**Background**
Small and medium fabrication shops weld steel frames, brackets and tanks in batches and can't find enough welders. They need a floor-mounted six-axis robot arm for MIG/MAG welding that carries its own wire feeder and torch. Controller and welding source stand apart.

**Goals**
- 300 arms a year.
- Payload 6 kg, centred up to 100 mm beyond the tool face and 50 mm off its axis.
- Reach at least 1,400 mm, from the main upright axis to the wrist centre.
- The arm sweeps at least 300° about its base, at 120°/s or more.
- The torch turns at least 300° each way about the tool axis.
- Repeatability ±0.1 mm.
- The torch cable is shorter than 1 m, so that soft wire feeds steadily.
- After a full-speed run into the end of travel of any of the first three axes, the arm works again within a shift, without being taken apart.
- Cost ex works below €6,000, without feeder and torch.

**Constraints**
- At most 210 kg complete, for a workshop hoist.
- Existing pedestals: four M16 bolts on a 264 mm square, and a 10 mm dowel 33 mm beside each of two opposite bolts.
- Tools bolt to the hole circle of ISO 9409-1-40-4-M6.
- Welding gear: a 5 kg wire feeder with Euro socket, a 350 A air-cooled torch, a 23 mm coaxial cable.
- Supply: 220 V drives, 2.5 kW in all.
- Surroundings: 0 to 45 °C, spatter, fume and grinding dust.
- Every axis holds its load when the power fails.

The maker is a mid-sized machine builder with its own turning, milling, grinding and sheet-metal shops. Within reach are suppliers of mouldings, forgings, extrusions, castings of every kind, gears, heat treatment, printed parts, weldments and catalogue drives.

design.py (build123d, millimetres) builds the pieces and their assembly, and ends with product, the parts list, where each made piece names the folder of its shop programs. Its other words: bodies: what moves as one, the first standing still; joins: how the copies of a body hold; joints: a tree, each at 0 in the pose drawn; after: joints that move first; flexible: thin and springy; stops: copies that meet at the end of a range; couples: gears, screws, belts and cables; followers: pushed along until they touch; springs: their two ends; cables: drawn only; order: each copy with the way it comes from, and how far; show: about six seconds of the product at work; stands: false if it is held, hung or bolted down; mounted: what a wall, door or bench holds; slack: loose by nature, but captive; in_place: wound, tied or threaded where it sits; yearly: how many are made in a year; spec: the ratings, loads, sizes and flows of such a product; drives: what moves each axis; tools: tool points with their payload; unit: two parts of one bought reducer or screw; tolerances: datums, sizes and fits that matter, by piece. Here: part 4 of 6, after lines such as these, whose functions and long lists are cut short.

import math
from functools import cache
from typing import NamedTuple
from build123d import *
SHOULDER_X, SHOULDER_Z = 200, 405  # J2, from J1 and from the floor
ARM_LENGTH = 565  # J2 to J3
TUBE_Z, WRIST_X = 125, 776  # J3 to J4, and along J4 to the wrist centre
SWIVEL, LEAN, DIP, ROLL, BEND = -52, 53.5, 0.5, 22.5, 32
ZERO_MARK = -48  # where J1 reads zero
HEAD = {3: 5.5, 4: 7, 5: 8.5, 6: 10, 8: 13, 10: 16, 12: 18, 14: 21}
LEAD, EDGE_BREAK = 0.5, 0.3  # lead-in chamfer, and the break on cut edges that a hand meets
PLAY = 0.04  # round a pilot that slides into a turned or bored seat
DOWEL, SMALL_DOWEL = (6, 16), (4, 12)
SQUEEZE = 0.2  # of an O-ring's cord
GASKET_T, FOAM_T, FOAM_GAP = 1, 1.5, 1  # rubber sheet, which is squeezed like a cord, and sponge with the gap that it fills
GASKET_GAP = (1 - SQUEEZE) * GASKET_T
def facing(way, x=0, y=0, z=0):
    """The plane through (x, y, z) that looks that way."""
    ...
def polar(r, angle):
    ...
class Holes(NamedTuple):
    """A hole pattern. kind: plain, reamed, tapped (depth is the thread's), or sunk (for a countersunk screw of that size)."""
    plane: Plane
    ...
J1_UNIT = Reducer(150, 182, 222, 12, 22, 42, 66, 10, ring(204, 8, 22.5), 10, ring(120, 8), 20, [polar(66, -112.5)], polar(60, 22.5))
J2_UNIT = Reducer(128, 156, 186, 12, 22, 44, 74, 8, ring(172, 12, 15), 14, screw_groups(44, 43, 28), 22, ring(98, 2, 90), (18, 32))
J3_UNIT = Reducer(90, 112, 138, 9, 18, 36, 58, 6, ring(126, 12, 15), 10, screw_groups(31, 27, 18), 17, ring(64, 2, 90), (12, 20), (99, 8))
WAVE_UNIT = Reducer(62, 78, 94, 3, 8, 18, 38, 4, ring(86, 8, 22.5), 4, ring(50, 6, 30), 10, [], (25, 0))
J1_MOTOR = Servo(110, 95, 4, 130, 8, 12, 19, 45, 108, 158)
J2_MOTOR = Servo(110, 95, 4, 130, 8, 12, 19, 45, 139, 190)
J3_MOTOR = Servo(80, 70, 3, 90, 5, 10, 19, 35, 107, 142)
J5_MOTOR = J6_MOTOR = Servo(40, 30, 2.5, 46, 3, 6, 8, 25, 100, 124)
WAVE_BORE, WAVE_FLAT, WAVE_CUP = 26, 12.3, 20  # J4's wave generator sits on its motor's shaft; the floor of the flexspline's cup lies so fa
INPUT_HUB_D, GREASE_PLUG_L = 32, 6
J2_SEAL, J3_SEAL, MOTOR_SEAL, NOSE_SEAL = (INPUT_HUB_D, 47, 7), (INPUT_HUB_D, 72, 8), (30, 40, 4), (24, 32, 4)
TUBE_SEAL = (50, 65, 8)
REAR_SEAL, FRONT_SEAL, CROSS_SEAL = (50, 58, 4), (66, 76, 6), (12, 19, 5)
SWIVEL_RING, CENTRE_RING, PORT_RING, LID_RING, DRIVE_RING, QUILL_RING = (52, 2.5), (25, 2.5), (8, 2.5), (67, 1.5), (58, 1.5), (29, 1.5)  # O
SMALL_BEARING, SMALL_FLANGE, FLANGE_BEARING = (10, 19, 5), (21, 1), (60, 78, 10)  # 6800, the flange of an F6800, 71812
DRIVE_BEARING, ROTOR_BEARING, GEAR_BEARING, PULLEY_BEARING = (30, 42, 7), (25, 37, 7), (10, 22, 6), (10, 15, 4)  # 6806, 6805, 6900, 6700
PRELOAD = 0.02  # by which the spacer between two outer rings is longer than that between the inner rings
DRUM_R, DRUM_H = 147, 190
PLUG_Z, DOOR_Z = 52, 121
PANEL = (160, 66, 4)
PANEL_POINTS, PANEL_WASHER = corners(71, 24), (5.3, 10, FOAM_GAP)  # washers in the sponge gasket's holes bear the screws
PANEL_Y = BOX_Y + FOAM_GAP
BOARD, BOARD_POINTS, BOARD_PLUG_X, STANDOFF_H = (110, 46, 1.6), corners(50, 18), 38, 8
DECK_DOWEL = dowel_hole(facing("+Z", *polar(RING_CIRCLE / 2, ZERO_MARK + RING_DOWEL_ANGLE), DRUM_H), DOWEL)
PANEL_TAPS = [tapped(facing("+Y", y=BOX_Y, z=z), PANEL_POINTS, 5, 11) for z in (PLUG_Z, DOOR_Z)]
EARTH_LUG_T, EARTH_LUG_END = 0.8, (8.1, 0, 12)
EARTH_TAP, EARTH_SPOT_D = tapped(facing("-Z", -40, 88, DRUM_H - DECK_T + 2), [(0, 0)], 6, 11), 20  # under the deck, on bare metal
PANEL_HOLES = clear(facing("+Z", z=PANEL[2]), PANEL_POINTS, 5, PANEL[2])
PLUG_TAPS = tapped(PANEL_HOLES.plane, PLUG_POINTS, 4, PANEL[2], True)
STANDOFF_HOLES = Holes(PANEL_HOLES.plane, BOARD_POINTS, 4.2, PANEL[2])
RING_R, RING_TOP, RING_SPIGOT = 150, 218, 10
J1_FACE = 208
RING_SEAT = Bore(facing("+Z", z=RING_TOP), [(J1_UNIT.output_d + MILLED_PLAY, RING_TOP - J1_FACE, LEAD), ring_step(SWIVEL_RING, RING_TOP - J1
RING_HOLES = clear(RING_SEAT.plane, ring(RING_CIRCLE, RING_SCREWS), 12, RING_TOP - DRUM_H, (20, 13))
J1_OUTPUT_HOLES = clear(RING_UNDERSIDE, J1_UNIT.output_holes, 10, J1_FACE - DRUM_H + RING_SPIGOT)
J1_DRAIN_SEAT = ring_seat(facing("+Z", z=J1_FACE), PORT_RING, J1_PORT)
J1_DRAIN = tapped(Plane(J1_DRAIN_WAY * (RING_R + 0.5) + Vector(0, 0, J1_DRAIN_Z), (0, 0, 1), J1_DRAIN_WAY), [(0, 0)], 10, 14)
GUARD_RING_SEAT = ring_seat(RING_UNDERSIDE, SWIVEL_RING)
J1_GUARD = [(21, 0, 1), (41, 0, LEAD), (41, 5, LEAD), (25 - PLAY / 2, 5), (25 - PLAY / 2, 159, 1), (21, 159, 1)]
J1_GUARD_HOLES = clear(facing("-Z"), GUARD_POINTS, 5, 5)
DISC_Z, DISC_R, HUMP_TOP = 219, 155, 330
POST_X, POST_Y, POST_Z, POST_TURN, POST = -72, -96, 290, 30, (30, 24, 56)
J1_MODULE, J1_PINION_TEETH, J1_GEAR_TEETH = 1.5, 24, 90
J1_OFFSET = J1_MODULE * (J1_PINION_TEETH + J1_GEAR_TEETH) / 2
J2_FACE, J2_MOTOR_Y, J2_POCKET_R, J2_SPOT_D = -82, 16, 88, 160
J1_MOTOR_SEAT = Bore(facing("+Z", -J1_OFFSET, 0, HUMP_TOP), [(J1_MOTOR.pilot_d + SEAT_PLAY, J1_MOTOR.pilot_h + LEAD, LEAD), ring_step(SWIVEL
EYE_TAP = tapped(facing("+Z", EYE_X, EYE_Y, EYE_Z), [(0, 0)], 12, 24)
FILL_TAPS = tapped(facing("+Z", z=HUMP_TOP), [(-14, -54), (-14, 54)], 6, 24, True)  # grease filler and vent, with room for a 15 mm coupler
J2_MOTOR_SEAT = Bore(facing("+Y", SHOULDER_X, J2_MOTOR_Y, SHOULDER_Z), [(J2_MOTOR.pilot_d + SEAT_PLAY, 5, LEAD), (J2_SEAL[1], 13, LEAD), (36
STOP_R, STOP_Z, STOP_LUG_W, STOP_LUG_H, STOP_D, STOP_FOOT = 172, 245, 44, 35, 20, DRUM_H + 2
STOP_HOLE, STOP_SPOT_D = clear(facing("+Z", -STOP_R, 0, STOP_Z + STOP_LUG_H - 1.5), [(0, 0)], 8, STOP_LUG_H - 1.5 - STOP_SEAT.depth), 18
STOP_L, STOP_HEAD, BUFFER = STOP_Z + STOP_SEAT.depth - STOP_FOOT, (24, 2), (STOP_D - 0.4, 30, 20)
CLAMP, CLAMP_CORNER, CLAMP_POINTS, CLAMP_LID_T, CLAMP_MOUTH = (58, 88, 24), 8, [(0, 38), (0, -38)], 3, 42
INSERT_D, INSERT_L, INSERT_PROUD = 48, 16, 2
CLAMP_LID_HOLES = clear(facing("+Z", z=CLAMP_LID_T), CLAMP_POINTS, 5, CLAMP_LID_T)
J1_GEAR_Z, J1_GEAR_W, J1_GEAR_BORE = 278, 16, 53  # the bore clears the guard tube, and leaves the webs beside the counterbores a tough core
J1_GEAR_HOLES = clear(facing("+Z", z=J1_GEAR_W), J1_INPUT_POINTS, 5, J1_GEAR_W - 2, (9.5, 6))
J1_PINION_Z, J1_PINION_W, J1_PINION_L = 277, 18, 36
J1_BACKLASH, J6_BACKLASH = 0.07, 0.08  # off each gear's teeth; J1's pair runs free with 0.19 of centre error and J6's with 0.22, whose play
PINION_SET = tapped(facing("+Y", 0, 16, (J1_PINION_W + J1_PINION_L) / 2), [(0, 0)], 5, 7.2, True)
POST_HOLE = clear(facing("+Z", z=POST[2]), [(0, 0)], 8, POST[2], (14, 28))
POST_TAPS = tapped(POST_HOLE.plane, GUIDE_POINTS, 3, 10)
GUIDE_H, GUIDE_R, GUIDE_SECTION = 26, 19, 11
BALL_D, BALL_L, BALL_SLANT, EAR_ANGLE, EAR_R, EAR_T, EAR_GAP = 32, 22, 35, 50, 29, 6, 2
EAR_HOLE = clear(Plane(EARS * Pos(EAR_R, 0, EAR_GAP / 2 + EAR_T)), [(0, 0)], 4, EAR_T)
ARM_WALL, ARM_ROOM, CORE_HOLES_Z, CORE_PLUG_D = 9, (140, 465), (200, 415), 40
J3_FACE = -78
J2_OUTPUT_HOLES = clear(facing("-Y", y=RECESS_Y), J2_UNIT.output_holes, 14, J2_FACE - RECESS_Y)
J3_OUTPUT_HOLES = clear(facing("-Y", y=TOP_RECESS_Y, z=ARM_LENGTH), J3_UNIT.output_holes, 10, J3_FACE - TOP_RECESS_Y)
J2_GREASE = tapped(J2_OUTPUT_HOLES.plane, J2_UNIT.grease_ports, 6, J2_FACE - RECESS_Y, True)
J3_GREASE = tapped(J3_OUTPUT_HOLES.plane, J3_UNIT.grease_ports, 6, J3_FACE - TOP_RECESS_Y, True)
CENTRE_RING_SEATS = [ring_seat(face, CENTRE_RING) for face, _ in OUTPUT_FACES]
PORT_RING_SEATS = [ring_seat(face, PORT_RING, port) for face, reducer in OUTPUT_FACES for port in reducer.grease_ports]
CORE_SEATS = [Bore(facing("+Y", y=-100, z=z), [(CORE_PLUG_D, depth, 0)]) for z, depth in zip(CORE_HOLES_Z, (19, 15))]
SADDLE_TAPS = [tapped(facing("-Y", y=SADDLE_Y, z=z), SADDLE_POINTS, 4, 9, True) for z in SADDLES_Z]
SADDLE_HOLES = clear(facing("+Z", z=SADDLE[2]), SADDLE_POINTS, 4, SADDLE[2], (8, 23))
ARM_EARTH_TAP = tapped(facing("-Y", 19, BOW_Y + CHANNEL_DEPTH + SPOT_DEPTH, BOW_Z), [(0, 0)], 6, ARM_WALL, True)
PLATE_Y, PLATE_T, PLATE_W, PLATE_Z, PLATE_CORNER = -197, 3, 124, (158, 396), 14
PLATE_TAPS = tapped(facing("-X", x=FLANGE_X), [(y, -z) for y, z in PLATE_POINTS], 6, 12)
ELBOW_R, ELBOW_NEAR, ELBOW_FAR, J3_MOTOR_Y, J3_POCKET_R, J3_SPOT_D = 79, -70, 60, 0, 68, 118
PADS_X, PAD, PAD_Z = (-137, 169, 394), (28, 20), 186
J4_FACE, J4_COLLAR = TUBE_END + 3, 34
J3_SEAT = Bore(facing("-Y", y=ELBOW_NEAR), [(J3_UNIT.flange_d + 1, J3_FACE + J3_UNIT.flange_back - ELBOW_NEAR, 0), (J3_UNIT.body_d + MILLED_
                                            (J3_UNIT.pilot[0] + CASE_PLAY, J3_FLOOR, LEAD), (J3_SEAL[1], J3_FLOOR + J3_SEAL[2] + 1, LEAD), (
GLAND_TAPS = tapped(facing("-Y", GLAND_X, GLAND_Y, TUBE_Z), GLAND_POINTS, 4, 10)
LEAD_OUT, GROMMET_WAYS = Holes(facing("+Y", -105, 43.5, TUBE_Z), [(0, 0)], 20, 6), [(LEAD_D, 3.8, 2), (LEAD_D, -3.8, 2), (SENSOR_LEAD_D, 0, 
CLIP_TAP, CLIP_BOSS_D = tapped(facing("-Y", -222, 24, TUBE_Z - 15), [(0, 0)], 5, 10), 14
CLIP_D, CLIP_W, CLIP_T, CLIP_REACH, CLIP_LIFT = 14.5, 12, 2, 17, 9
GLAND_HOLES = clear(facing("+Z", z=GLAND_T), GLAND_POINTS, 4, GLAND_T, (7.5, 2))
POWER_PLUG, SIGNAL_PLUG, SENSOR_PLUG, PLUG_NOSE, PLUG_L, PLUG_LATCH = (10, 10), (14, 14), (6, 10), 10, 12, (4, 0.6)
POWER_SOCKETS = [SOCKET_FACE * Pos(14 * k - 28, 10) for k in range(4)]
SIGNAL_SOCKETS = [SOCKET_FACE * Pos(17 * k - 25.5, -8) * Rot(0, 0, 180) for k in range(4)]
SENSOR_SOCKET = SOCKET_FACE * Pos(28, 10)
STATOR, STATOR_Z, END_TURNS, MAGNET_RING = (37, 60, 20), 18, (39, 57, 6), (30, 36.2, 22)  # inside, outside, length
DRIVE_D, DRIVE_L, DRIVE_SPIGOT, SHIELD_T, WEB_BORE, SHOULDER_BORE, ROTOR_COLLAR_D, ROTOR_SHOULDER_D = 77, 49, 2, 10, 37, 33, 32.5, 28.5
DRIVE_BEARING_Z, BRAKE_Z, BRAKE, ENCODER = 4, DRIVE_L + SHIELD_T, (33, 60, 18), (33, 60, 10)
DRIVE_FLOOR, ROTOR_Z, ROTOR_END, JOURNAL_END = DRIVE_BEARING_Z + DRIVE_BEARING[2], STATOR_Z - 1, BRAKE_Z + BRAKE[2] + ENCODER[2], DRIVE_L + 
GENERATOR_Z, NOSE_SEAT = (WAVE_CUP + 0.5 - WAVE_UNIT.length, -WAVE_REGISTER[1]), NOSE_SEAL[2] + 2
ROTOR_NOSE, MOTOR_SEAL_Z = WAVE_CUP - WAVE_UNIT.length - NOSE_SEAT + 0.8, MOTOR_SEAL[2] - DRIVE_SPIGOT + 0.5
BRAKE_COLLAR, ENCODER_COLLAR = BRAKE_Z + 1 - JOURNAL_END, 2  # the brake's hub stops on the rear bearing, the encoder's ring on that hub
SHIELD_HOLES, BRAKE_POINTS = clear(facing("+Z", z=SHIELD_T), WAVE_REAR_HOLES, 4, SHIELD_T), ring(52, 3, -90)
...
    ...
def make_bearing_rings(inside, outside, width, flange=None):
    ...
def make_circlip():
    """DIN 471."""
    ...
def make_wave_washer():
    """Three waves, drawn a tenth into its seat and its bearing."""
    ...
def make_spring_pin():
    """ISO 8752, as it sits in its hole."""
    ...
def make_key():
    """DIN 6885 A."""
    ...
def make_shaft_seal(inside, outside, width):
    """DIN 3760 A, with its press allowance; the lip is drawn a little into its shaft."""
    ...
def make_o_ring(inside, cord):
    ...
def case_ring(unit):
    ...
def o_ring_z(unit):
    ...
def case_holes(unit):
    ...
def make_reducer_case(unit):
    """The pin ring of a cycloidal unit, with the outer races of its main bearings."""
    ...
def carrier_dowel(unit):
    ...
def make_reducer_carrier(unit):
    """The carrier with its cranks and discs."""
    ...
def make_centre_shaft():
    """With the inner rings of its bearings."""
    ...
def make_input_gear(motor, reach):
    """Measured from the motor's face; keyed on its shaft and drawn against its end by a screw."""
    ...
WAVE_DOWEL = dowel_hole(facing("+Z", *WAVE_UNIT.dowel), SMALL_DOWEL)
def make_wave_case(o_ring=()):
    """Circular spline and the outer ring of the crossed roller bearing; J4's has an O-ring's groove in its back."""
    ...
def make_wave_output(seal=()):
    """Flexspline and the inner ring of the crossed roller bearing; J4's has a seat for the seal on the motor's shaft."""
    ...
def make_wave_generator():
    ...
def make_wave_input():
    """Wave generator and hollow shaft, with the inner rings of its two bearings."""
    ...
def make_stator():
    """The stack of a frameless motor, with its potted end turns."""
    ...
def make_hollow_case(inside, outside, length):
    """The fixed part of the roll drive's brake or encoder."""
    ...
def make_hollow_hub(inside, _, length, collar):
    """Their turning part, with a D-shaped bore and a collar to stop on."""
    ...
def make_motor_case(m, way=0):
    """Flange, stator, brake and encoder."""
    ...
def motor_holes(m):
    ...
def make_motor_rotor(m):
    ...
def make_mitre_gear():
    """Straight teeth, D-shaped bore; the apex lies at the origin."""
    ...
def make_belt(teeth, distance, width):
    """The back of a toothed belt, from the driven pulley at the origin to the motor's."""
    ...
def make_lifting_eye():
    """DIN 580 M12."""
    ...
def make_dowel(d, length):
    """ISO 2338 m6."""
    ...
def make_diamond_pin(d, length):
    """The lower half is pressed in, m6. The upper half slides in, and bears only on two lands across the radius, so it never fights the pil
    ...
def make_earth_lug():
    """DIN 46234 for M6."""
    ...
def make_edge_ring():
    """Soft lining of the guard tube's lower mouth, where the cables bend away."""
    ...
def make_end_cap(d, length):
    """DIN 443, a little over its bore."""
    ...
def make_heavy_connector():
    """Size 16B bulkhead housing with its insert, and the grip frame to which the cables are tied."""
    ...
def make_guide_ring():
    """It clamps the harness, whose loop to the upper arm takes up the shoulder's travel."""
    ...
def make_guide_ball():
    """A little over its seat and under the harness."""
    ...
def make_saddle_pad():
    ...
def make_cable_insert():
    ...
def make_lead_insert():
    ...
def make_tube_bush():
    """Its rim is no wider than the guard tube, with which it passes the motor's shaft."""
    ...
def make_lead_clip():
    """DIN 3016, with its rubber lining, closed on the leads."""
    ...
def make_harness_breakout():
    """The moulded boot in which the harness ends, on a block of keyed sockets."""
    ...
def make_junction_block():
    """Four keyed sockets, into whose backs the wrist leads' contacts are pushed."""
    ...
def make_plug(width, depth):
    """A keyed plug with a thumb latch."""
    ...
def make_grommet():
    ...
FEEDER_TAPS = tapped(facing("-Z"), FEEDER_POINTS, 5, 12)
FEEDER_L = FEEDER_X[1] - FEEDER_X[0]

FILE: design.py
def make_feeder_case():
    half, (rear, front) = FEEDER_W / 2, FEEDER_X
    with BuildPart() as part:
        block(FEEDER_X, (-half, half), (32, FEEDER_H))
        block((rear + 7, front), (-63, 63), (0, 32))
        block((front - 5, front), (-half, 66), (0, 32))
        block((front - 8 - GAS_NUT[2], front - 5), (-half, GAS_FITTING[0] + 11), (0, GAS_FITTING[1] + 11), Mode.SUBTRACT)
        rod(facing("+X", front - 5, *GAS_FITTING), GAS_NUT[0], 0, -GAS_NUT[2] - 4)
        block((front - 5, front), (30, 66), (-17, 0))
        block((rear + 3, front - 5), (-half + 3, half - 3), (36, FEEDER_H - 3), Mode.SUBTRACT)
        rod(facing("+Z", -40, 0, FEEDER_H), 30, 0, -4, Mode.SUBTRACT)
        for side in (1, -1):
            # the bead that the lid snaps over
            with BuildSketch(Plane.YZ.offset(rear + 10)):
                Polygon(*[(side * (half - y), FEEDER_H + z) for y, z in ((5, 0), (2.7, 0), (2.7, 2.1), (2.05, 2.5), (2.05, 3.5), (3.2, 6), (5, 6))])
            extrude(amount=FEEDER_L - 20, dir=(1, 0, 0))
            # hanging lug
            pad(facing("-Y", rear + 21, side * (half - 1) + 1, 18), 60, 36, 10, 2)
            rod(facing("-Y", rear + 13, side * (half - 1), 16), 26, -3, 3, Mode.SUBTRACT)
        # gas, air and power fittings
        for y, z, d, length in ((*GAS_FITTING, 15, 28), (56, 4, 13, 28), (41, -8, 12, 28)):
            turned([(2.5, 0), (d / 2 + 1.5, 0), (d / 2 + 1.5, 6), (d / 2, 6), (d / 2, length - 8), (d / 2 - 2, length - 6), (d / 2 - 2, length, 1), (2.5, length)], facing("+X", front, y, z))
        for y, z, d in FEEDER_SOCKETS:
            turned([(0, 0), (d / 2 + 2, 0), (d / 2 + 2, 3), (d / 2, 3), (d / 2, 12, LEAD), (0, 12)], facing("-X", rear, y, z))
        drill(FEEDER_TAPS)
    return part.part


def make_gas_nut():
    """The bright union behind the gas fitting."""
    bore_d, across, length = GAS_NUT
    with BuildPart() as part:
        with BuildSketch():
            RegularPolygon(across / 2, 6, major_radius=False, rotation=30)
        extrude(amount=length)
        turned([(0, 0), (across / 2 + 1.5, 0, 1.3), (across / 2 + 1.5, length, 1.3), (0, length)], mode=Mode.INTERSECT)
        rod(Plane.XY, bore_d, 0, length, Mode.SUBTRACT)
    return part.part


def make_feeder_lid():
    half, (ridge, top) = FEEDER_W / 2, LID_RIDGE
    with BuildPart() as part:
        for wall, mode in ((0, Mode.ADD), (2, Mode.SUBTRACT)):
            with BuildSketch(Plane.YZ.offset(FEEDER_X[0] + wall)):
                Polygon((wall - half, 0), (half - wall, 0), (half - wall, LID_H - wall / 2), (ridge / 2, top - wall), (-ridge / 2, top - wall), (wall - half, LID_H - wall / 2))
            extrude(amount=FEEDER_L - 2 * wall, mode=mode)
        with BuildSketch(Plane.YZ.offset(FEEDER_X[1] - 3)):
            SlotOverall(2 * (FEED_Z - FEEDER_H) + 33, 33, rotation=90)
        extrude(amount=4, mode=Mode.SUBTRACT)
        # the slot over the wire's inlet
        with BuildSketch(Plane.YZ.offset(FEEDER_X[0] - 1)):
            SlotOverall(2 * (FEED_Z - FEEDER_H) + INLET_D + 1, INLET_D + 1, rotation=90)
        extrude(amount=4, mode=Mode.SUBTRACT)
        for side in (1, -1):
            for x in (-104, -83):
                rod(facing("+Y", x, side * half, 7), 3, -0.5, 0.5, Mode.SUBTRACT)
            block((FEEDER_X[0] + 20, FEEDER_X[1] - 20), (side * (half - 2.6), side * (half - 1)), (0, 2))
    return part.part


def make_feed_drive():
    """Four-roll drive with its pressure arms, gear motor, wire inlet and Euro socket."""
    (rear, front), line = FEEDER_X, facing("+X", z=FEED_Z)
    with BuildPart() as part:
        block((-82, front - 4), (-52, 52), (FEEDER_H, FEEDER_H + 8))
        with Locations([(x, y, FEEDER_H + 8) for x in (-58, -12) for y in (16, -16)]):
            Cylinder(15.9, 16, align=(Align.CENTER, Align.CENTER, Align.MIN))
            Cylinder(7, 24, align=(Align.CENTER, Align.CENTER, Align.MIN))
        for x in (-58, -12):
            block((x - 18, x + 18), (-50, -34), (FEEDER_H + 8, FEEDER_H + 27))
            rod(facing("-Y", x, -50, FEEDER_H + 20), 18, 0, 17)
        rod(facing("+Z", -40, 0, FEEDER_H), 29, 0, -8)
        rod(facing("+X", 0, 0, FEEDER_H - 34), 56, -115, 5)
        block((-82, -76), (-10, 10), (FEEDER_H, FEED_Z + 8))
        block((10, front - 4), (-30, 30), (FEEDER_H, FEED_Z + 18))
        turned([(0, front - 4), (15.9, front - 4), (15.9, front + 2), (21, front + 2, 1), (21, front + 14, 1), (17, front + 14), (17, front + 19), (21, front + 19, 1), (21, SLEEVE[0], 1),
                (12, SLEEVE[0]), (12, SLEEVE[0] - 20), (0, SLEEVE[0] - 20)], line)
        # the inlet tube with its quick coupling for the conduit, and the wire's way
        turned([(0, -82), (INLET_D / 2, -82), (INLET_D / 2, rear - 2), (9, rear - 2, LEAD), (9, rear - INLET_L, LEAD), (4, rear - INLET_L), (4, rear - 6), (0, rear - 3)], line)
        rod(line, 2, rear - INLET_L, SLEEVE[0], Mode.SUBTRACT)
    return part.part


def make_torch_plug():
    """The Euro plug and its bright sleeve."""
    start, end, r = *SLEEVE[:2], SLEEVE[2] / 2
    length = end - start
    return lathe_piece([(0, -18), (12, -18, LEAD), (12, 0), (r + 1.5, 0, 1), (r + 1.5, 8, 1), (r, 8), (r, length - 26), (r - 0.8, length - 26), (r - 0.8, length - 24), (r, length - 24), (r, length, 3),
                        (TORCH_CABLE_D / 2 + 3, length), (TORCH_CABLE_D / 2 + 3, length - 12), (0, length - 12)])


COUPLING_X, COUPLING_R, SWIVEL_L, STEM_X, SENSOR_BOSS, PAIR_PLUG = 13, 15, 26, FLANGE_FLOOR - 2, 5, (4.4, 10, 3, 4)


def make_torch_swivel():
    """The cable's end of the rotary coupling, which passes current, gas, wire and the collision sensor's pair and lets J6 turn without wringing the cable; the live parts lie inside its jacket."""
    return lathe_piece([(0, 0), (17, 0, 1), (17, SWIVEL_L, 1), (11.1, SWIVEL_L), (11.1, 16.1), (13.1, 16.1), (13.1, 9.9), (0, 9.9)])


def make_torch_coupling():
    """The torch's end of it, in a jacket too, with the socket of its two slip rings."""
    length, face, (x, y) = STEM_X - COUPLING_X, SWIVEL_L + 0.2, SENSOR_WAY[0]
    with BuildPart() as part:
        turned([(0, 10), (13, 10), (13, 16), (11, 16), (11, face), (COUPLING_R, face), (COUPLING_R, length, 1), (8, length), (8, length - 16), (0, length - 16)])
        pad(facing("+Z", x + 1.5, y, face), 8, 6, 2.9, SENSOR_BOSS)
        rod(facing("+Z", x, y, face + SENSOR_BOSS), PAIR_PLUG[2], 0, -PAIR_PLUG[3] - 0.2, Mode.SUBTRACT)
    return part.part


def make_pair_plug():
    """The push-pull plug on the collision sensor's lead."""
    d, length, nose_d, nose = PAIR_PLUG
    return lathe_piece([(0, -nose), (nose_d / 2 + 0.01, -nose, 0.3), (nose_d / 2 + 0.01, 0), (d / 2, 0), (d / 2, length, LEAD), (0, length)])


def make_torch_bush():
    (inside, outside, length), (head_d, head) = BUSH, BUSH_HEAD
    return lathe_piece([(inside / 2, -length), (outside / 2, -length, 0.2), (outside / 2, 0), (head_d / 2, 0), (head_d / 2, head), (inside / 2, head)])


NECK_SOCKET = (TORCH_BODY + 26, TORCH_BODY + 42)


def make_torch_body():
    """Collision sensor and neck clamp; z runs from the insulating disc to the tip."""
    pin, (floor, mouth), r, nose = STEM_X - TORCH_X, NECK_SOCKET, 25.6, TORCH_BODY + 21
    with BuildPart() as part:
        turned([(0, pin - 14), (8, pin - 14, LEAD), (8, pin), (STEM_D / 2 - 0.05, pin, LEAD), (STEM_D / 2 - 0.05, 0), (r, 0, 1), (r, TORCH_CLAMP), (0, TORCH_CLAMP)])
        # the eight-sided clamp, stepped down at its nose, and the neck's nut
        with BuildSketch(Plane.XY.offset(TORCH_CLAMP)):
            RegularPolygon(r, 8, major_radius=False, rotation=22.5)
        extrude(amount=nose - TORCH_CLAMP)
        block((-r, r), (17, r), (TORCH_BODY, nose), Mode.SUBTRACT)
        for side in (1, -1):
            block((side * TORCH_FLAT, side * r), (-r, r), (34, nose), Mode.SUBTRACT)
        with BuildSketch(Plane.XY.offset(nose)):
            RegularPolygon(12, 6, major_radius=False, rotation=30)
        extrude(amount=mouth - nose)
        rod(Plane.XY, 16, floor, mouth, Mode.SUBTRACT)
        drill(Holes(facing("+Z", z=nose), TOOL_POINTS, BUSH[1] + 0.2, nose, counterbore=(10.3, nose - TORCH_FOOT)), Holes(facing("-Z"), TOOL_PIN, TOOL_DOWEL.size + PLAY, 10))
        # chambers that keep 1.5 mm of air round the screws' heads, and open as slots
        for x, y in TOOL_POINTS:
            rod(facing("+Z", x, y, TORCH_FOOT), HEAD[6] + 3, 0, 26, Mode.SUBTRACT)
    return part.part


NECK_TIP = Pos(0, -NECK_R, NECK_START) * Rot(NECK_ANGLE, 0, 0) * Pos(0, NECK_R, NECK_END)


def make_torch_neck():
    with BuildPart() as part:
        rod(Plane.XY, 16, NECK_SOCKET[0] + 1, NECK_SOCKET[1])
        rod(Plane.XY, NECK_D, NECK_SOCKET[1], NECK_START)
        with BuildSketch(Plane.XY.offset(NECK_START)):
            Circle(NECK_D / 2)
        revolve(axis=Axis((0, -NECK_R, NECK_START), (1, 0, 0)), revolution_arc=NECK_ANGLE)
        rod(Plane(NECK_TIP), NECK_D, -NECK_END, 45)
    return part.part


def make_gas_nozzle():
    r = NOZZLE_D / 2
    return lathe_piece([(NECK_D / 2, 0), (r, 0, 1), (r, NOZZLE_L - 20), (r - 3, NOZZLE_L), (r - 4.5, NOZZLE_L), (r - 2, NOZZLE_L - 20), (r - 2, 30), (NECK_D / 2, 30)])


def make_contact_tip():
    """With the wire that stands out of it."""
    return lathe_piece([(0, 45), (6, 45), (6, 55), (4, 56), (4, NOZZLE_L - 6), (2.5, NOZZLE_L), (0.6, NOZZLE_L), (0.6, NOZZLE_L + STICK_OUT), (0, NOZZLE_L + STICK_OUT)])


# ================================================================ where things are
RING = Rot(0, 0, ZERO_MARK)
TURRET = Rot(0, 0, SWIVEL)
ARM = TURRET * Pos(SHOULDER_X, 0, SHOULDER_Z) * Rot(0, -LEAN, 0)
ELBOW = ARM * Pos(0, 0, ARM_LENGTH) * Rot(0, LEAN + DIP, 0)
FORE = ELBOW * Pos(WRIST_X, 0, TUBE_Z) * Rot(ROLL, 0, 0)
WRIST = FORE * Rot(0, BEND, 0)
BASE = Location()


def at(frame, way, x=0, y=0, z=0, turn=0):
    """A place in a link's frame whose z looks that way."""
    return frame * facing(way, x, y, z).location * Rot(0, 0, turn)


def seats(frame, holes, lift=0):
    return [frame * seat for seat in holes.seats(lift)]


def in_seat(o_ring, frame, seat, step=0):
    """Where an O-ring lies in a step of a bore."""
    return frame * seat.plane.offset((1 - SQUEEZE) * o_ring[1] / 2 - seat.steps[step][1]).location


def in_hole(frame, hole, dowel):
    """Where a pin stands: half in its hole, a diamond pin's reliefs along the radius."""
    x, y, z = hole.plane.origin
    return frame * Pos(x, y, z - dowel[1] / 2) * Rot(0, 0, math.degrees(math.atan2(y, x)))


EARTH_AT, ARM_EARTH_AT = EARTH_TAP.plane.location, ARM * ARM_EARTH_TAP.plane.location * Rot(0, 0, 90)
PANEL_AT, DOOR_AT = (at(BASE, "+Y", y=PANEL_Y, z=z) for z in (PLUG_Z, DOOR_Z))
BOARD_AT = DOOR_AT * Rot(180, 0, 0) * Pos(0, 0, STANDOFF_H - PANEL[2])
J1_AT = at(RING, "-Z", z=J1_FACE)
J1_CASE_AT = at(TURRET, "-Z", z=J1_FACE)
J1_GUARD_AT = at(RING, "+Z", z=DRUM_H - RING_SPIGOT - J1_GUARD[2][1])
J1_GEAR_AT = at(TURRET, "+Z", z=J1_GEAR_Z)
J1_MESH = 180 / J1_PINION_TEETH
J1_PINION_AT = at(TURRET, "+Z", -J1_OFFSET, 0, J1_PINION_Z, J1_MESH)
J1_MOTOR_AT = at(TURRET, "-Z", -J1_OFFSET, 0, HUMP_TOP, -90)
POST_AT = at(TURRET, "+Z", POST_X, POST_Y, POST_Z, POST_TURN)
GUIDE_AT = POST_AT * Pos(0, 0, POST[2])
BALL_AT = GUIDE_AT * Pos(0, 0, GUIDE_H) * Rot(90 + BALL_SLANT, 0, 0)
STOP_AT, CLAMP_AT = at(TURRET, "+Z", -STOP_R, 0, STOP_FOOT), at(TURRET, "+Z", z=HUMP_TOP)
CLAMP_LID_AT = CLAMP_AT * Pos(0, 0, CLAMP[2])
J2_CASE_AT = at(TURRET, "-Y", SHOULDER_X, J2_FACE, SHOULDER_Z)
J2_AT = at(ARM, "-Y", y=J2_FACE)
J2_MOTOR_AT = at(TURRET, "-Y", SHOULDER_X, J2_MOTOR_Y, SHOULDER_Z)
J2_REACH, J3_REACH = J2_MOTOR_Y - J2_FACE - 7, J3_MOTOR_Y - J3_FACE - 7
J2_STOP_AT, J3_STOP_AT = (frame * stop.plane.offset(stop.buffer_l + END_PIN_HEAD).location * Rot(180, 0, 0) for frame, stop in ((TURRET, J2_STOP), (ELBOW, J3_STOP)))
SADDLES_AT = [ARM * taps.plane.location for taps in SADDLE_TAPS]
J3_AT = at(ARM, "-Y", y=J3_FACE, z=ARM_LENGTH)
J3_CASE_AT = at(ELBOW, "-Y", y=J3_FACE)
J3_MOTOR_AT = at(ELBOW, "-Y", y=J3_MOTOR_Y)
GLAND_AT = ELBOW * GLAND_TAPS.plane.offset(GASKET_GAP).location
GROMMET_AT, CLIP_AT = ELBOW * LEAD_OUT.plane.location, ELBOW * CLIP_TAP.plane.location
J4_CASE_AT = at(ELBOW, "+X", J4_FACE, 0, TUBE_Z)
J4_AT = at(FORE, "+X", J4_FACE - WRIST_X)
J4_DRIVE_AT = at(ELBOW, "-X", J4_FACE - WAVE_UNIT.length, 0, TUBE_Z)
SHIELD_AT, BRAKE_AT, ENCODER_AT = (J4_DRIVE_AT * Pos(0, 0, z) for z in (DRIVE_L, BRAKE_Z, BRAKE_Z + BRAKE[2]))
DRIVE_BEARING_AT = J4_DRIVE_AT * Pos(0, 0, DRIVE_BEARING_Z)
HUB_AT = at(FORE, "+X", STUB_X - HUB_L)
HUB_FLOOR_AT, J4_GUARD_AT = HUB_AT * Pos(0, 0, HUB_FLOOR), HUB_AT * Pos(0, 0, HUB_FLOOR - J4_GUARD[2])
COVER_AT, JUNCTION_AT = at(FORE, "-Y", y=BEAM_OUT - GASKET_GAP), FORE * JUNCTION_TAPS.plane.location
J5_CASE_AT = at(FORE, "+Y", y=J5_FACE)
J5_AT = at(WRIST, "+Y", y=J5_FACE)
PLATES_AT = [at(FORE, "-Y", x, y) for x, y in WRIST_MOTORS]
J5_MOTOR_AT, J6_MOTOR_AT = PLATES_AT
J5_MOTOR_PULLEY_AT = J5_MOTOR_AT * Pos(0, 0, WRIST_MOTORS[0][1] - J5_BELT_Y)
J6_MOTOR_PULLEY_AT = J6_MOTOR_AT * Pos(0, 0, WRIST_MOTORS[1][1] - J6_BELT_Y)
J5_PULLEY_AT = at(FORE, "-Y", y=J5_BELT_Y)
J6_MESH = 180 / J6_PINION_TEETH + math.degrees(2 * J6_BACKLASH / (J6_MODULE * J6_PINION_TEETH))  # the pinion bears on the fixed half of the gear
PINION_AT = at(WRIST, "+X", y=-J6_OFFSET, turn=J6_MESH)
SLEEVE_AT = PINION_AT * Pos(0, 0, PINION_BEARINGS_X[0] + SMALL_BEARING[2])
CROSS_AT = at(WRIST, "-Y", y=-J6_OFFSET, turn=180 / BEVEL_TEETH - J6_MESH)
J6_PULLEY_AT = CROSS_AT * Pos(0, 0, CROSS_PULLEY)
QUILL_AT = at(WRIST, "-Y", y=-J6_OFFSET)
PINION_BEARING_AT, SMALL_BEARING_AT = (PINION_AT * Pos(0, 0, x) for x in PINION_BEARINGS_X)
GEAR_BEARING_AT, PULLEY_BEARING_AT = (CROSS_AT * Pos(0, 0, z) for z in (GEAR_SEAT, CROSS_BODY[1]))
J6_AT = at(WRIST, "+X")
SPLIT_AT = J6_AT * Rot(0, 0, SPLIT_TURN) * Pos(0, 0, SPLIT_X + SPLIT_PLAY)
SPRING_AT = J6_AT * Rot(0, 0, SPRING_END + SPLIT_TURN) * Pos(0, 0, (SPRING_X + WHEEL_X) / 2)
GEAR_PINS_AT = [J6_AT * Pos(*polar(SPRING_R, -GEAR_PIN_ANGLE), WHEEL_X - 6.5), SPLIT_AT * Pos(*polar(SPRING_R, GEAR_PIN_ANGLE), 0.1)]
FLANGE_BEARINGS_AT = [J6_AT * Pos(0, 0, x) for x in (BEARING_X, BEARING_X + FLANGE_BEARING[2] + BEARING_GAP)]
CAP_AT = J6_AT * Pos(0, 0, CAP_X)
FLANGE_AT = J6_AT * Pos(0, 0, TOOL_X - FLANGE_L)
LID_AT = WRIST * WRIST_ROOM.plane.location
TORCH_AT = J6_AT * Pos(0, 0, TORCH_X)
FEEDER_PLATE_AT = ELBOW * Pos(0, 0, PAD_Z)
FEEDER_AT = ELBOW * Pos(0, 0, FEEDER_Z)
PAIR_PLUG_AT = J6_AT * Pos(*SENSOR_WAY[0], COUPLING_X + SWIVEL_L + 0.2 + SENSOR_BOSS)
POWER_PLUGS_AT = [GLAND_AT * p for p in POWER_SOCKETS] + [JUNCTION_AT * p for p in JUNCTION_SOCKETS[::2]]
SIGNAL_PLUGS_AT = [GLAND_AT * p for p in SIGNAL_SOCKETS] + [JUNCTION_AT * p for p in JUNCTION_SOCKETS[1::2]]

if __name__ == "__main__":
    small_inner, small_outer = make_bearing_rings(*SMALL_BEARING)
    pinion_inner, pinion_outer = make_bearing_rings(*SMALL_BEARING, SMALL_FLANGE)
    gear_inner, gear_outer = make_bearing_rings(*GEAR_BEARING)
    pulley_inner, pulley_outer = make_bearing_rings(*PULLEY_BEARING)
    rotor_inner, rotor_outer = make_bearing_rings(*ROTOR_BEARING)
    drive_inner, drive_outer = make_bearing_rings(*DRIVE_BEARING)
    large_inner, large_outer = make_bearing_rings(*FLANGE_BEARING)
    earth_lug, spring_pin, shim, torch_bush = make_earth_lug(), make_spring_pin(), sleeve(*SHIM), make_torch_bush()
    power_plug, signal_plug, panel_gasket, panel_washer, saddle_pad = make_plug(*POWER_PLUG), make_plug(*SIGNAL_PLUG), make_panel_gasket(), sleeve(*PANEL_WASHER), make_saddle_pad()
    saddle, motor_plate, mitre_gear, gear_spacer, feeder_spacer = make_harness_saddle(), make_motor_plate(), make_mitre_gear(), make_gear_spacer(), make_feeder_spacer()
    core_plug, standoff = make_end_cap(CORE_PLUG_D, 5), sleeve(3, STANDOFF_HOLES.size, STANDOFF_H)
    gear_washer, plate_washer = sleeve(4.3, 12, 1), sleeve(4.3, 9, 0.8)
    assembly = Compound(children=[
        BASE * make_base(),  # Base-1
        *[p * Pos(0, 0, -(FOAM_T + FOAM_GAP) / 2) * panel_gasket for p in (PANEL_AT, DOOR_AT)],  # Panel gasket
        *[p * panel_washer for taps in PANEL_TAPS for p in seats(BASE, taps)],  # Panel washer
        PANEL_AT * make_connector_plate(),  # Connector plate-1
        PANEL_AT * Pos(0, 0, PANEL[2]) * make_heavy_connector(),  # Harness connector-1
        *[p * make_cap_screw(4, 10) for p in seats(PANEL_AT, PLUG_TAPS, 5)],  # Connector screw
        DOOR_AT * make_battery_door(),  # Battery door-1
        *[p * Rot(180, 0, 0) * standoff for p in seats(DOOR_AT, STANDOFF_HOLES)],  # Standoff
        BOARD_AT * make_battery_board(),  # Battery board-1
        *[BOARD_AT * Pos(x, y, BOARD[2]) * make_cap_screw(3, 6) for x, y in BOARD_POINTS],  # Board screw
        *[p * make_cap_screw(5, 14) for p in seats(PANEL_AT, PANEL_HOLES) + seats(DOOR_AT, PANEL_HOLES)],  # Panel screw
        *[p * earth_lug for p in (EARTH_AT, ARM_EARTH_AT)],  # Earth lug
        *[p * Pos(0, 0, EARTH_LUG_T) * make_cap_screw(6, 10) for p in (EARTH_AT, ARM_EARTH_AT)],  # Earth screw

        *[in_hole(*place, DOWEL) * make_dowel(*DOWEL) for place in ((BASE, DECK_DOWEL), (J2_AT, carrier_dowel(J2_UNIT)), (J3_AT, carrier_dowel(J3_UNIT)), (J1_AT, carrier_dowel(J1_UNIT)))],  # Link dowel
        RING * make_swivel_ring(),  # Swivel ring-1
        *[p * make_cap_screw(12, 35) for p in seats(RING, RING_HOLES)],  # Ring screw
        seats(RING, J1_DRAIN, -1)[0] * make_set_screw(10, 10),  # Drain plug-1
        *[in_seat(SWIVEL_RING, *place) * make_o_ring(*SWIVEL_RING) for place in ((RING, RING_SEAT, 1), (RING, GUARD_RING_SEAT), (TURRET, J1_MOTOR_SEAT, 1))],  # Swivel O-ring
        J1_AT * make_reducer_carrier(J1_UNIT),  # J1 reducer carrier-1
        J1_CASE_AT * make_reducer_case(J1_UNIT),  # J1 reducer case-1
        J1_CASE_AT * make_centre_shaft(),  # J1 reducer input-1
        J1_CASE_AT * Pos(0, 0, o_ring_z(J1_UNIT)) * make_o_ring(*case_ring(J1_UNIT)),  # J1 O-ring-1
        *[p * make_cap_screw(10, 45) for p in seats(RING, J1_OUTPUT_HOLES)],  # J1 output screw
        *[p * make_cap_screw(10, 35) for p in seats(J1_CASE_AT, case_holes(J1_UNIT))],  # J1 case screw
        J1_GUARD_AT * make_swivel_guard_tube(),  # J1 guard tube-1
        *[p * make_cap_screw(5, 12) for p in seats(J1_GUARD_AT, J1_GUARD_HOLES)],  # Guard tube screw
        CLAMP_AT * make_cable_clamp(),  # Cable clamp-1
        CLAMP_LID_AT * make_clamp_lid(),  # Cable clamp lid-1
        *[p * make_cap_screw(5, 35) for p in seats(CLAMP_LID_AT, CLAMP_LID_HOLES)],  # Cable clamp screw
        CLAMP_AT * Pos(0, 0, CLAMP[2] - INSERT_L) * make_cable_insert(),  # Cable insert-1
        J1_GUARD_AT * Rot(180, 0, 0) * make_edge_ring(),  # Edge ring-1
        TURRET * make_turret(),  # Turret-1
        STOP_AT * make_stop_pin(),  # Swivel stop pin-1
        STOP_AT * Pos(0, 0, STOP_HEAD[1]) * sleeve(*BUFFER),  # Swivel buffer-1
        seats(TURRET, STOP_HOLE)[0] * make_cap_screw(8, 20),  # Swivel stop screw-1
        J2_STOP_AT * make_shoulder_stop_pin(),  # Shoulder stop pin-1
        J2_STOP_AT * Pos(0, 0, END_PIN_HEAD) * make_end_buffer(J2_STOP),  # Shoulder buffer-1
        at(TURRET, "-Z", z=HUMP_TOP - 1) * make_shaft_seal(*TUBE_SEAL),  # J1 seal-1
        J1_GEAR_AT * make_centre_gear(),  # J1 centre gear-1
        *[p * make_cap_screw(5, 16) for p in seats(J1_GEAR_AT, J1_GEAR_HOLES)],  # Centre gear screw
        J1_PINION_AT * make_swivel_pinion(),  # J1 pinion-1
        seats(J1_PINION_AT, PINION_SET, -0.5)[0] * make_set_screw(5, 6),  # Pinion set screw-1
        J1_MOTOR_AT * make_motor_case(J1_MOTOR, 1),  # J1 motor-1
        J1_MOTOR_AT * Rot(0, 0, 90 - J1_MESH) * make_motor_rotor(J1_MOTOR),  # J1 motor rotor-1
        *[p * make_cap_screw(8, 25) for p in seats(J1_MOTOR_AT, motor_holes(J1_MOTOR)) + seats(J2_MOTOR_AT, motor_holes(J2_MOTOR))],  # Main motor screw
        seats(TURRET, EYE_TAP)[0] * make_lifting_eye(),  # Lifting eye-1
        POST_AT * make_harness_post(),  # Harness post-1
        seats(POST_AT, POST_HOLE)[0] * make_cap_screw(8, 40),  # Post screw-1
        GUIDE_AT * make_guide_ring(),  # Harness guide-1
        BALL_AT * make_guide_ball(),  # Guide ball-1
        seats(GUIDE_AT, EAR_HOLE)[0] * make_cap_screw(4, 14),  # Guide clamp screw-1
        *[p * make_cap_screw(3, 10) for p in seats(POST_AT, POST_TAPS, 3)],  # Guide screw
        J2_CASE_AT * make_reducer_case(J2_UNIT),  # J2 reducer case-1
        J2_AT * make_reducer_carrier(J2_UNIT),  # J2 reducer carrier-1
        J2_MOTOR_AT * make_input_gear(J2_MOTOR, J2_REACH),  # J2 reducer input-1
        J2_MOTOR_AT * Pos(0, 0, J2_REACH) * make_cap_screw(6, 60),  # J2 input screw-1
        J2_CASE_AT * Pos(0, 0, o_ring_z(J2_UNIT)) * make_o_ring(*case_ring(J2_UNIT)),  # J2 O-ring-1
        *[p * make_cap_screw(8, 35) for p in seats(J2_CASE_AT, case_holes(J2_UNIT))],  # J2 case screw
        J2_MOTOR_AT * Pos(0, 0, J2_MOTOR_SEAT.steps[1][1] - J2_SEAL[2]) * make_shaft_seal(*J2_SEAL),  # Input seal-1
        J2_MOTOR_AT * make_motor_case(J2_MOTOR, -1),  # J2 motor-1
        J2_MOTOR_AT * make_motor_rotor(J2_MOTOR),  # J2 motor rotor-1
        ARM * make_upper_arm(),  # Upper arm-1
        *[in_seat(CENTRE_RING, ARM, seat) * make_o_ring(*CENTRE_RING) for seat in CENTRE_RING_SEATS],  # Centre O-ring
        *[in_seat(PORT_RING, *place) * make_o_ring(*PORT_RING) for place in [*((ARM, seat) for seat in PORT_RING_SEATS), (RING, J1_DRAIN_SEAT)]],  # Port O-ring
        *[p * make_cap_screw(14, 50) for p in seats(ARM, J2_OUTPUT_HOLES)],  # J2 output screw
        *[p * make_cap_screw(10, 25) for p in seats(ARM, J3_OUTPUT_HOLES)],  # J3 output screw
        *[p * make_set_screw(6, GREASE_PLUG_L) for p in seats(ARM, J2_GREASE) + seats(ARM, J3_GREASE) + seats(TURRET, FILL_TAPS) + seats(WRIST, WRIST_FILL, -0.5)],  # Grease plug
        *[ARM * seat.plane.offset(5 - seat.steps[0][1]).location * core_plug for seat in CORE_SEATS],  # Core plug
        *[p * saddle for p in SADDLES_AT],  # Harness saddle
        *[p * saddle_pad for p in SADDLES_AT],  # Saddle pad
        *[p * make_cap_screw(4, 30) for place in SADDLES_AT for p in seats(place, SADDLE_HOLES)],  # Saddle screw
        ARM * make_guard_plate(),  # Guard plate-1
        *[p * make_cap_screw(6, 12) for p in seats(ARM, PLATE_TAPS, PLATE_T)],  # Guard plate screw
        ELBOW * make_elbow_housing(),  # Elbow housing-1
        J3_STOP_AT * make_elbow_stop_pin(),  # Elbow stop pin-1
        J3_STOP_AT * Pos(0, 0, END_PIN_HEAD) * make_end_buffer(J3_STOP),  # Elbow buffer-1
        J3_CASE_AT * make_reducer_case(J3_UNIT),  # J3 reducer case-1
        J3_AT * make_reducer_carrier(J3_UNIT),  # J3 reducer carrier-1
        J3_MOTOR_AT * make_input_gear(J3_MOTOR, J3_REACH),  # J3 reducer input-1
        J3_MOTOR_AT * Pos(0, 0, J3_REACH) * make_cap_screw(6, 50),  # J3 input screw-1
        J3_CASE_AT * Pos(0, 0, o_ring_z(J3_UNIT)) * make_o_ring(*case_ring(J3_UNIT)),  # J3 O-ring-1
        ELBOW * J3_SEAT.plane.offset(-J3_SEAT.steps[3][1]).location * make_shaft_seal(*J3_SEAL),  # J3 input seal-1
        *[p * make_cap_screw(6, 30) for p in seats(J3_CASE_AT, case_holes(J3_UNIT))],  # J3 case screw
        J3_MOTOR_AT * make_motor_case(J3_MOTOR),  # J3 motor-1
        J3_MOTOR_AT * make_motor_rotor(J3_MOTOR),  # J3 motor rotor-1
        *[p * make_cap_screw(5, 20) for p in seats(J3_MOTOR_AT, motor_holes(J3_MOTOR))],  # J3 motor screw
        GLAND_AT * make_gland_cover(),  # Gland cover-1
        GLAND_AT * Pos(0, 0, -(GASKET_T + GASKET_GAP) / 2) * make_gland_gasket(),  # Gland gasket-1
        GLAND_AT * make_harness_breakout(),  # Harness breakout-1
        *[p * power_plug for p in POWER_PLUGS_AT],  # Power plug
        *[p * signal_plug for p in SIGNAL_PLUGS_AT],  # Signal plug
        GLAND_AT * SENSOR_SOCKET * make_plug(*SENSOR_PLUG),  # Sensor plug-1
        CLIP_AT * make_lead_clip(),  # Lead clip-1
        CLIP_AT * Pos(0, 0, CLIP_T) * make_cap_screw(5, 10),  # Lead clip screw-1
        *[p * make_cap_screw(4, 12) for p in seats(GLAND_AT, GLAND_HOLES)],  # Gland screw
        GROMMET_AT * make_grommet(),  # Grommet-1
        J4_CASE_AT * make_wave_case(DRIVE_RING),  # Wave reducer case-1
        J4_AT * make_wave_output(NOSE_SEAL),  # Wave reducer output-1
        J4_CASE_AT * make_wave_generator(),  # Wave generator-1
        J5_CASE_AT * make_wave_case(),  # J5 reducer case-1
        J5_AT * make_wave_output(),  # J5 reducer output-1
        J5_CASE_AT * make_wave_input(),  # J5 reducer input-1
        *[p * make_cap_screw(4, 20) for place in (J4_CASE_AT, J5_CASE_AT) for p in seats(place, case_holes(WAVE_UNIT))],  # Wave case screw
        *[p * make_cap_screw(4, 16) for p in seats(HUB_AT, J4_OUTPUT_HOLES)],  # Wave output screw
        *[p * make_cap_screw(4, 20) for p in seats(WRIST, J5_OUTPUT_HOLES)],  # J5 output screw
        *[in_hole(*place, SMALL_DOWEL) * make_diamond_pin(*SMALL_DOWEL) for place in ((J4_AT, WAVE_DOWEL), (HUB_AT, HUB_DOWEL), (at(WRIST, "-Y", y=J5_FACE + QUILL_T), WAVE_DOWEL), (J6_AT, J6_SHAFT_DOWEL))],  # Small dowel
        J4_DRIVE_AT * make_roll_motor_housing(),  # J4 motor housing-1
        J4_DRIVE_AT * Pos(0, 0, MOTOR_SEAL_Z) * Rot(180, 0, 0) * make_shaft_seal(*MOTOR_SEAL),  # J4 motor seal-1
        J4_AT * Pos(0, 0, NOSE_SEAT - WAVE_CUP) * Rot(180, 0, 0) * make_shaft_seal(*NOSE_SEAL),  # J4 nose seal-1
        J4_DRIVE_AT * Pos(0, 0, (SQUEEZE - 1) * DRIVE_RING[1] / 2) * make_o_ring(*DRIVE_RING),  # J4 O-ring-1
        J4_DRIVE_AT * Pos(0, 0, STATOR_Z) * make_stator(),  # J4 motor-1
        J4_DRIVE_AT * Pos(0, 0, ROTOR_Z) * sleeve(*MAGNET_RING),  # J4 motor rotor-1
        J4_DRIVE_AT * make_roll_motor_shaft(),  # J4 motor shaft-1
        DRIVE_BEARING_AT * drive_inner,  # Drive bearing inner ring-1
        DRIVE_BEARING_AT * drive_outer,  # Drive bearing outer ring-1
        SHIELD_AT * rotor_inner,  # Rotor bearing inner ring-1
        SHIELD_AT * rotor_outer,  # Rotor bearing outer ring-1
        SHIELD_AT * make_roll_motor_shield(),  # J4 motor shield-1
        *[p * make_cap_screw(4, 65) for p in seats(SHIELD_AT, SHIELD_HOLES)],  # J4 motor screw
        BRAKE_AT * make_hollow_case(*BRAKE),  # J4 brake-1
        BRAKE_AT * make_hollow_hub(*BRAKE, BRAKE_COLLAR),  # J4 brake hub-1
        ENCODER_AT * make_hollow_case(*ENCODER),  # J4 encoder-1
        ENCODER_AT * make_hollow_hub(*ENCODER, ENCODER_COLLAR),  # J4 encoder ring-1
        *[ENCODER_AT * Pos(x, y, ENCODER[2]) * make_cap_screw(3, 35) for x, y in BRAKE_POINTS],  # J4 brake screw
        J4_GUARD_AT * make_roll_guard_tube(),  # J4 guard tube-1
        J4_GUARD_AT * make_tube_bush(),  # J4 tube bush-1
        HUB_AT * make_roll_hub(),  # J4 hub-1
        HUB_FLOOR_AT * Pos(0, 0, (FOAM_GAP - FOAM_T) / 2) * make_hub_gasket(),  # Hub gasket-1
        HUB_FLOOR_AT * make_lead_insert(),  # Lead insert-1
        HUB_FLOOR_AT * make_lead_clamp(),  # Lead clamp-1
        *[p * make_cap_screw(4, 20) for p in seats(HUB_FLOOR_AT, LEAD_CLAMP_HOLES)],  # Lead clamp screw
        *[p * make_cap_screw(5, 25) for p in seats(HUB_AT, SLIT_HOLES)],  # Hub screw
        seats(HUB_AT, KEEPER_TAP, -0.3)[0] * make_set_screw(5, 16),  # Hub keeper screw-1
        FORE * make_forearm(),  # Forearm-1
        JUNCTION_AT * make_junction_block(),  # Junction block-1
        *[p * make_cap_screw(4, 8) for p in seats(FORE, JUNCTION_TAPS, JUNCTION_FOOT[2])],  # Junction screw
        *[p * motor_plate for p in PLATES_AT],  # Motor plate
        *[p * plate_washer for taps in LEDGE_TAPS for p in seats(FORE, taps, MOTOR_PLATE_T)],  # Motor plate washer
        *[p * make_cap_screw(4, 12) for taps in LEDGE_TAPS for p in seats(FORE, taps, MOTOR_PLATE_T + 0.8)],  # Motor plate screw
        J5_MOTOR_AT * make_motor_case(J5_MOTOR),  # J5 motor-1
        J5_MOTOR_AT * make_motor_rotor(J5_MOTOR),  # J5 motor rotor-1
        J6_MOTOR_AT * make_motor_case(J6_MOTOR),  # J6 motor-1
        J6_MOTOR_AT * make_motor_rotor(J6_MOTOR),  # J6 motor rotor-1
        *[p * make_cap_screw(3, 10) for place in (J5_MOTOR_AT, J6_MOTOR_AT) for p in seats(place, motor_holes(J5_MOTOR))],  # Wrist motor screw
        J5_MOTOR_PULLEY_AT * make_bend_motor_pulley(),  # J5 motor pulley-1
        J6_MOTOR_PULLEY_AT * make_twist_motor_pulley(),  # J6 motor pulley-1
        J5_PULLEY_AT * make_bend_pulley(),  # J5 pulley-1
        *[p * make_cap_screw(3, 10) for p in seats(J5_PULLEY_AT, J5_PULLEY_HOLES)],  # J5 pulley screw
        J6_PULLEY_AT * make_twist_pulley(),  # J6 pulley-1
        *[seats(p, tap)[0] * make_set_screw(3, 4) for p, tap in ((J5_MOTOR_PULLEY_AT, J5_MOTOR_SET), (J6_MOTOR_PULLEY_AT, J6_MOTOR_SET))],  # Pulley set screw
        at(FORE, "-Y", y=J5_BELT_Y) * make_belt(J5_TEETH, -WRIST_MOTORS[0][0], J5_BELT_W),  # J5 belt-1
        at(FORE, "-Y", y=J6_BELT_Y) * make_belt(J6_TEETH, -WRIST_MOTORS[1][0], J6_BELT_W),  # J6 belt-1
        COVER_AT * make_beam_cover(),  # Beam cover-1
        COVER_AT * Pos(0, 0, -(GASKET_T + GASKET_GAP) / 2) * make_cover_gasket(),  # Cover gasket-1
        *[p * make_cap_screw(4, 14) for p in seats(COVER_AT, COVER_HOLES)],  # Cover screw
        QUILL_AT * make_quill(),  # Quill-1
        in_seat(QUILL_RING, WRIST, WRIST_PILOT, 1) * make_o_ring(*QUILL_RING),  # Quill O-ring-1
        QUILL_AT * Pos(0, 0, QUILL_SEAL) * Rot(180, 0, 0) * make_shaft_seal(*CROSS_SEAL),  # Cross shaft seal-1
        GEAR_BEARING_AT * gear_inner,  # Gear bearing inner ring-1
        GEAR_BEARING_AT * gear_outer,  # Gear bearing outer ring-1
        PULLEY_BEARING_AT * pulley_inner,  # Pulley bearing inner ring-1
        PULLEY_BEARING_AT * pulley_outer,  # Pulley bearing outer ring-1
        QUILL_AT * Pos(0, 0, WASHER_SEAT) * make_wave_washer(),  # Wave washer-1
        CROSS_AT * make_cross_shaft(),  # Cross shaft-1
        CROSS_AT * KEY_SEAT.location * make_key(),  # J6 key-1
        PINION_AT * make_pinion_shaft(),  # J6 pinion shaft-1

        PINION_BEARING_AT * pinion_inner,  # Pinion bearing inner ring-1
        PINION_BEARING_AT * pinion_outer,  # Pinion bearing outer ring-1
        SMALL_BEARING_AT * small_inner,  # Small bearing inner ring-1
        SMALL_BEARING_AT * small_outer,  # Small bearing outer ring-1
        *[p * mitre_gear for p in (CROSS_AT, PINION_AT)],  # Mitre gear
        *[p * Pos(0, 0, BEVEL_BACK) * shim for p in (CROSS_AT, PINION_AT)],  # Gear shim
        *[p * gear_spacer for p in (PINION_AT * Pos(0, 0, GEAR_SEAT), SLEEVE_AT)],  # Gear spacer
        *[p * gear_washer for p in (CROSS_AT * Pos(0, 0, BEVEL_FRONT - 1), PINION_AT * Pos(0, 0, BEVEL_FRONT - 1), J6_PULLEY_AT * Pos(0, 0, J6_HUB_Z[1]))],  # Gear washer
        *[p * make_cap_screw(4, 8) for p in seats(CROSS_AT, SHAFT_TAP, 1.5) + seats(PINION_AT, SHAFT_TAP, 1.5) + [J6_PULLEY_AT * Pos(0, 0, J6_HUB_Z[1] + 1)]],  # Gear screw
        SLEEVE_AT * Pos(0, 0, -PRELOAD / 2) * make_pinion_sleeve(),  # Pinion sleeve-1
        seats(WRIST, SLEEVE_SET, J6_OFFSET + SLEEVE_GROOVE[0] + 6 - HEAD_R)[0] * make_set_screw(4, 6),  # Sleeve set screw-1
        WRIST * make_wrist_body(),  # Wrist body-1
        at(WRIST, "-X", -40, -J6_OFFSET) * make_end_cap(PINION_ACCESS.size, 5),  # Wrist plug-1
        in_seat(LID_RING, WRIST, WRIST_ROOM) * make_o_ring(*LID_RING),  # Lid O-ring-1
        LID_AT * make_wrist_lid(),  # Wrist lid-1
        *[p * make_sunk_screw(3, 10) for p in seats(LID_AT, LID_HOLES)],  # Lid screw
        J6_AT * make_hollow_shaft(),  # J6 hollow shaft-1
        SPLIT_AT * make_split_gear(),  # J6 split gear-1
        SPRING_AT * make_gear_spring(),  # J6 gear spring-1
        *[p * spring_pin for p in GEAR_PINS_AT],  # J6 gear pin
        J6_AT * Pos(0, 0, SPLIT_X - CIRCLIP[2]) * make_circlip(),  # J6 circlip-1
        J6_AT * Pos(0, 0, HEAD_FRONT - HEAD_SEAT.steps[-2][1]) * make_shaft_seal(*REAR_SEAL),  # J6 rear seal-1
        *[p * large_inner for p in FLANGE_BEARINGS_AT],  # Flange bearing inner ring
        *[p * large_outer for p in FLANGE_BEARINGS_AT],  # Flange bearing outer ring
        FLANGE_BEARINGS_AT[0] * Pos(0, 0, FLANGE_BEARING[2] - PRELOAD / 2) * make_bearing_spacer(),  # Bearing spacer-1
        FLANGE_BEARINGS_AT[0] * Pos(0, 0, FLANGE_BEARING[2]) * make_inner_spacer(),  # Inner spacer-1
        CAP_AT * Pos(0, 0, sum(CAP_GROOVE[1:]) / 2) * make_o_ring(*CAP_RING),  # Cap O-ring-1
        CAP_AT * make_bearing_cap(),  # Bearing cap-1
        CAP_AT * Pos(0, 0, CAP_SEAL_Z + FRONT_SEAL[2]) * Rot(180, 0, 0) * make_shaft_seal(*FRONT_SEAL),  # J6 front seal-1
        *[p * make_sunk_screw(3, 12) for p in seats(CAP_AT, CAP_HOLES)],  # Cap screw
        FLANGE_AT * make_tool_flange(),  # Tool flange-1
        *[p * make_cap_screw(4, 12) for p in seats(FLANGE_AT, FLANGE_HOLES)],  # Flange screw
        J6_AT * Pos(*TOOL_PIN[0], TOOL_X - DOWEL_SUNK) * make_dowel(TOOL_DOWEL.size, DOWEL_L),  # Tool dowel-1
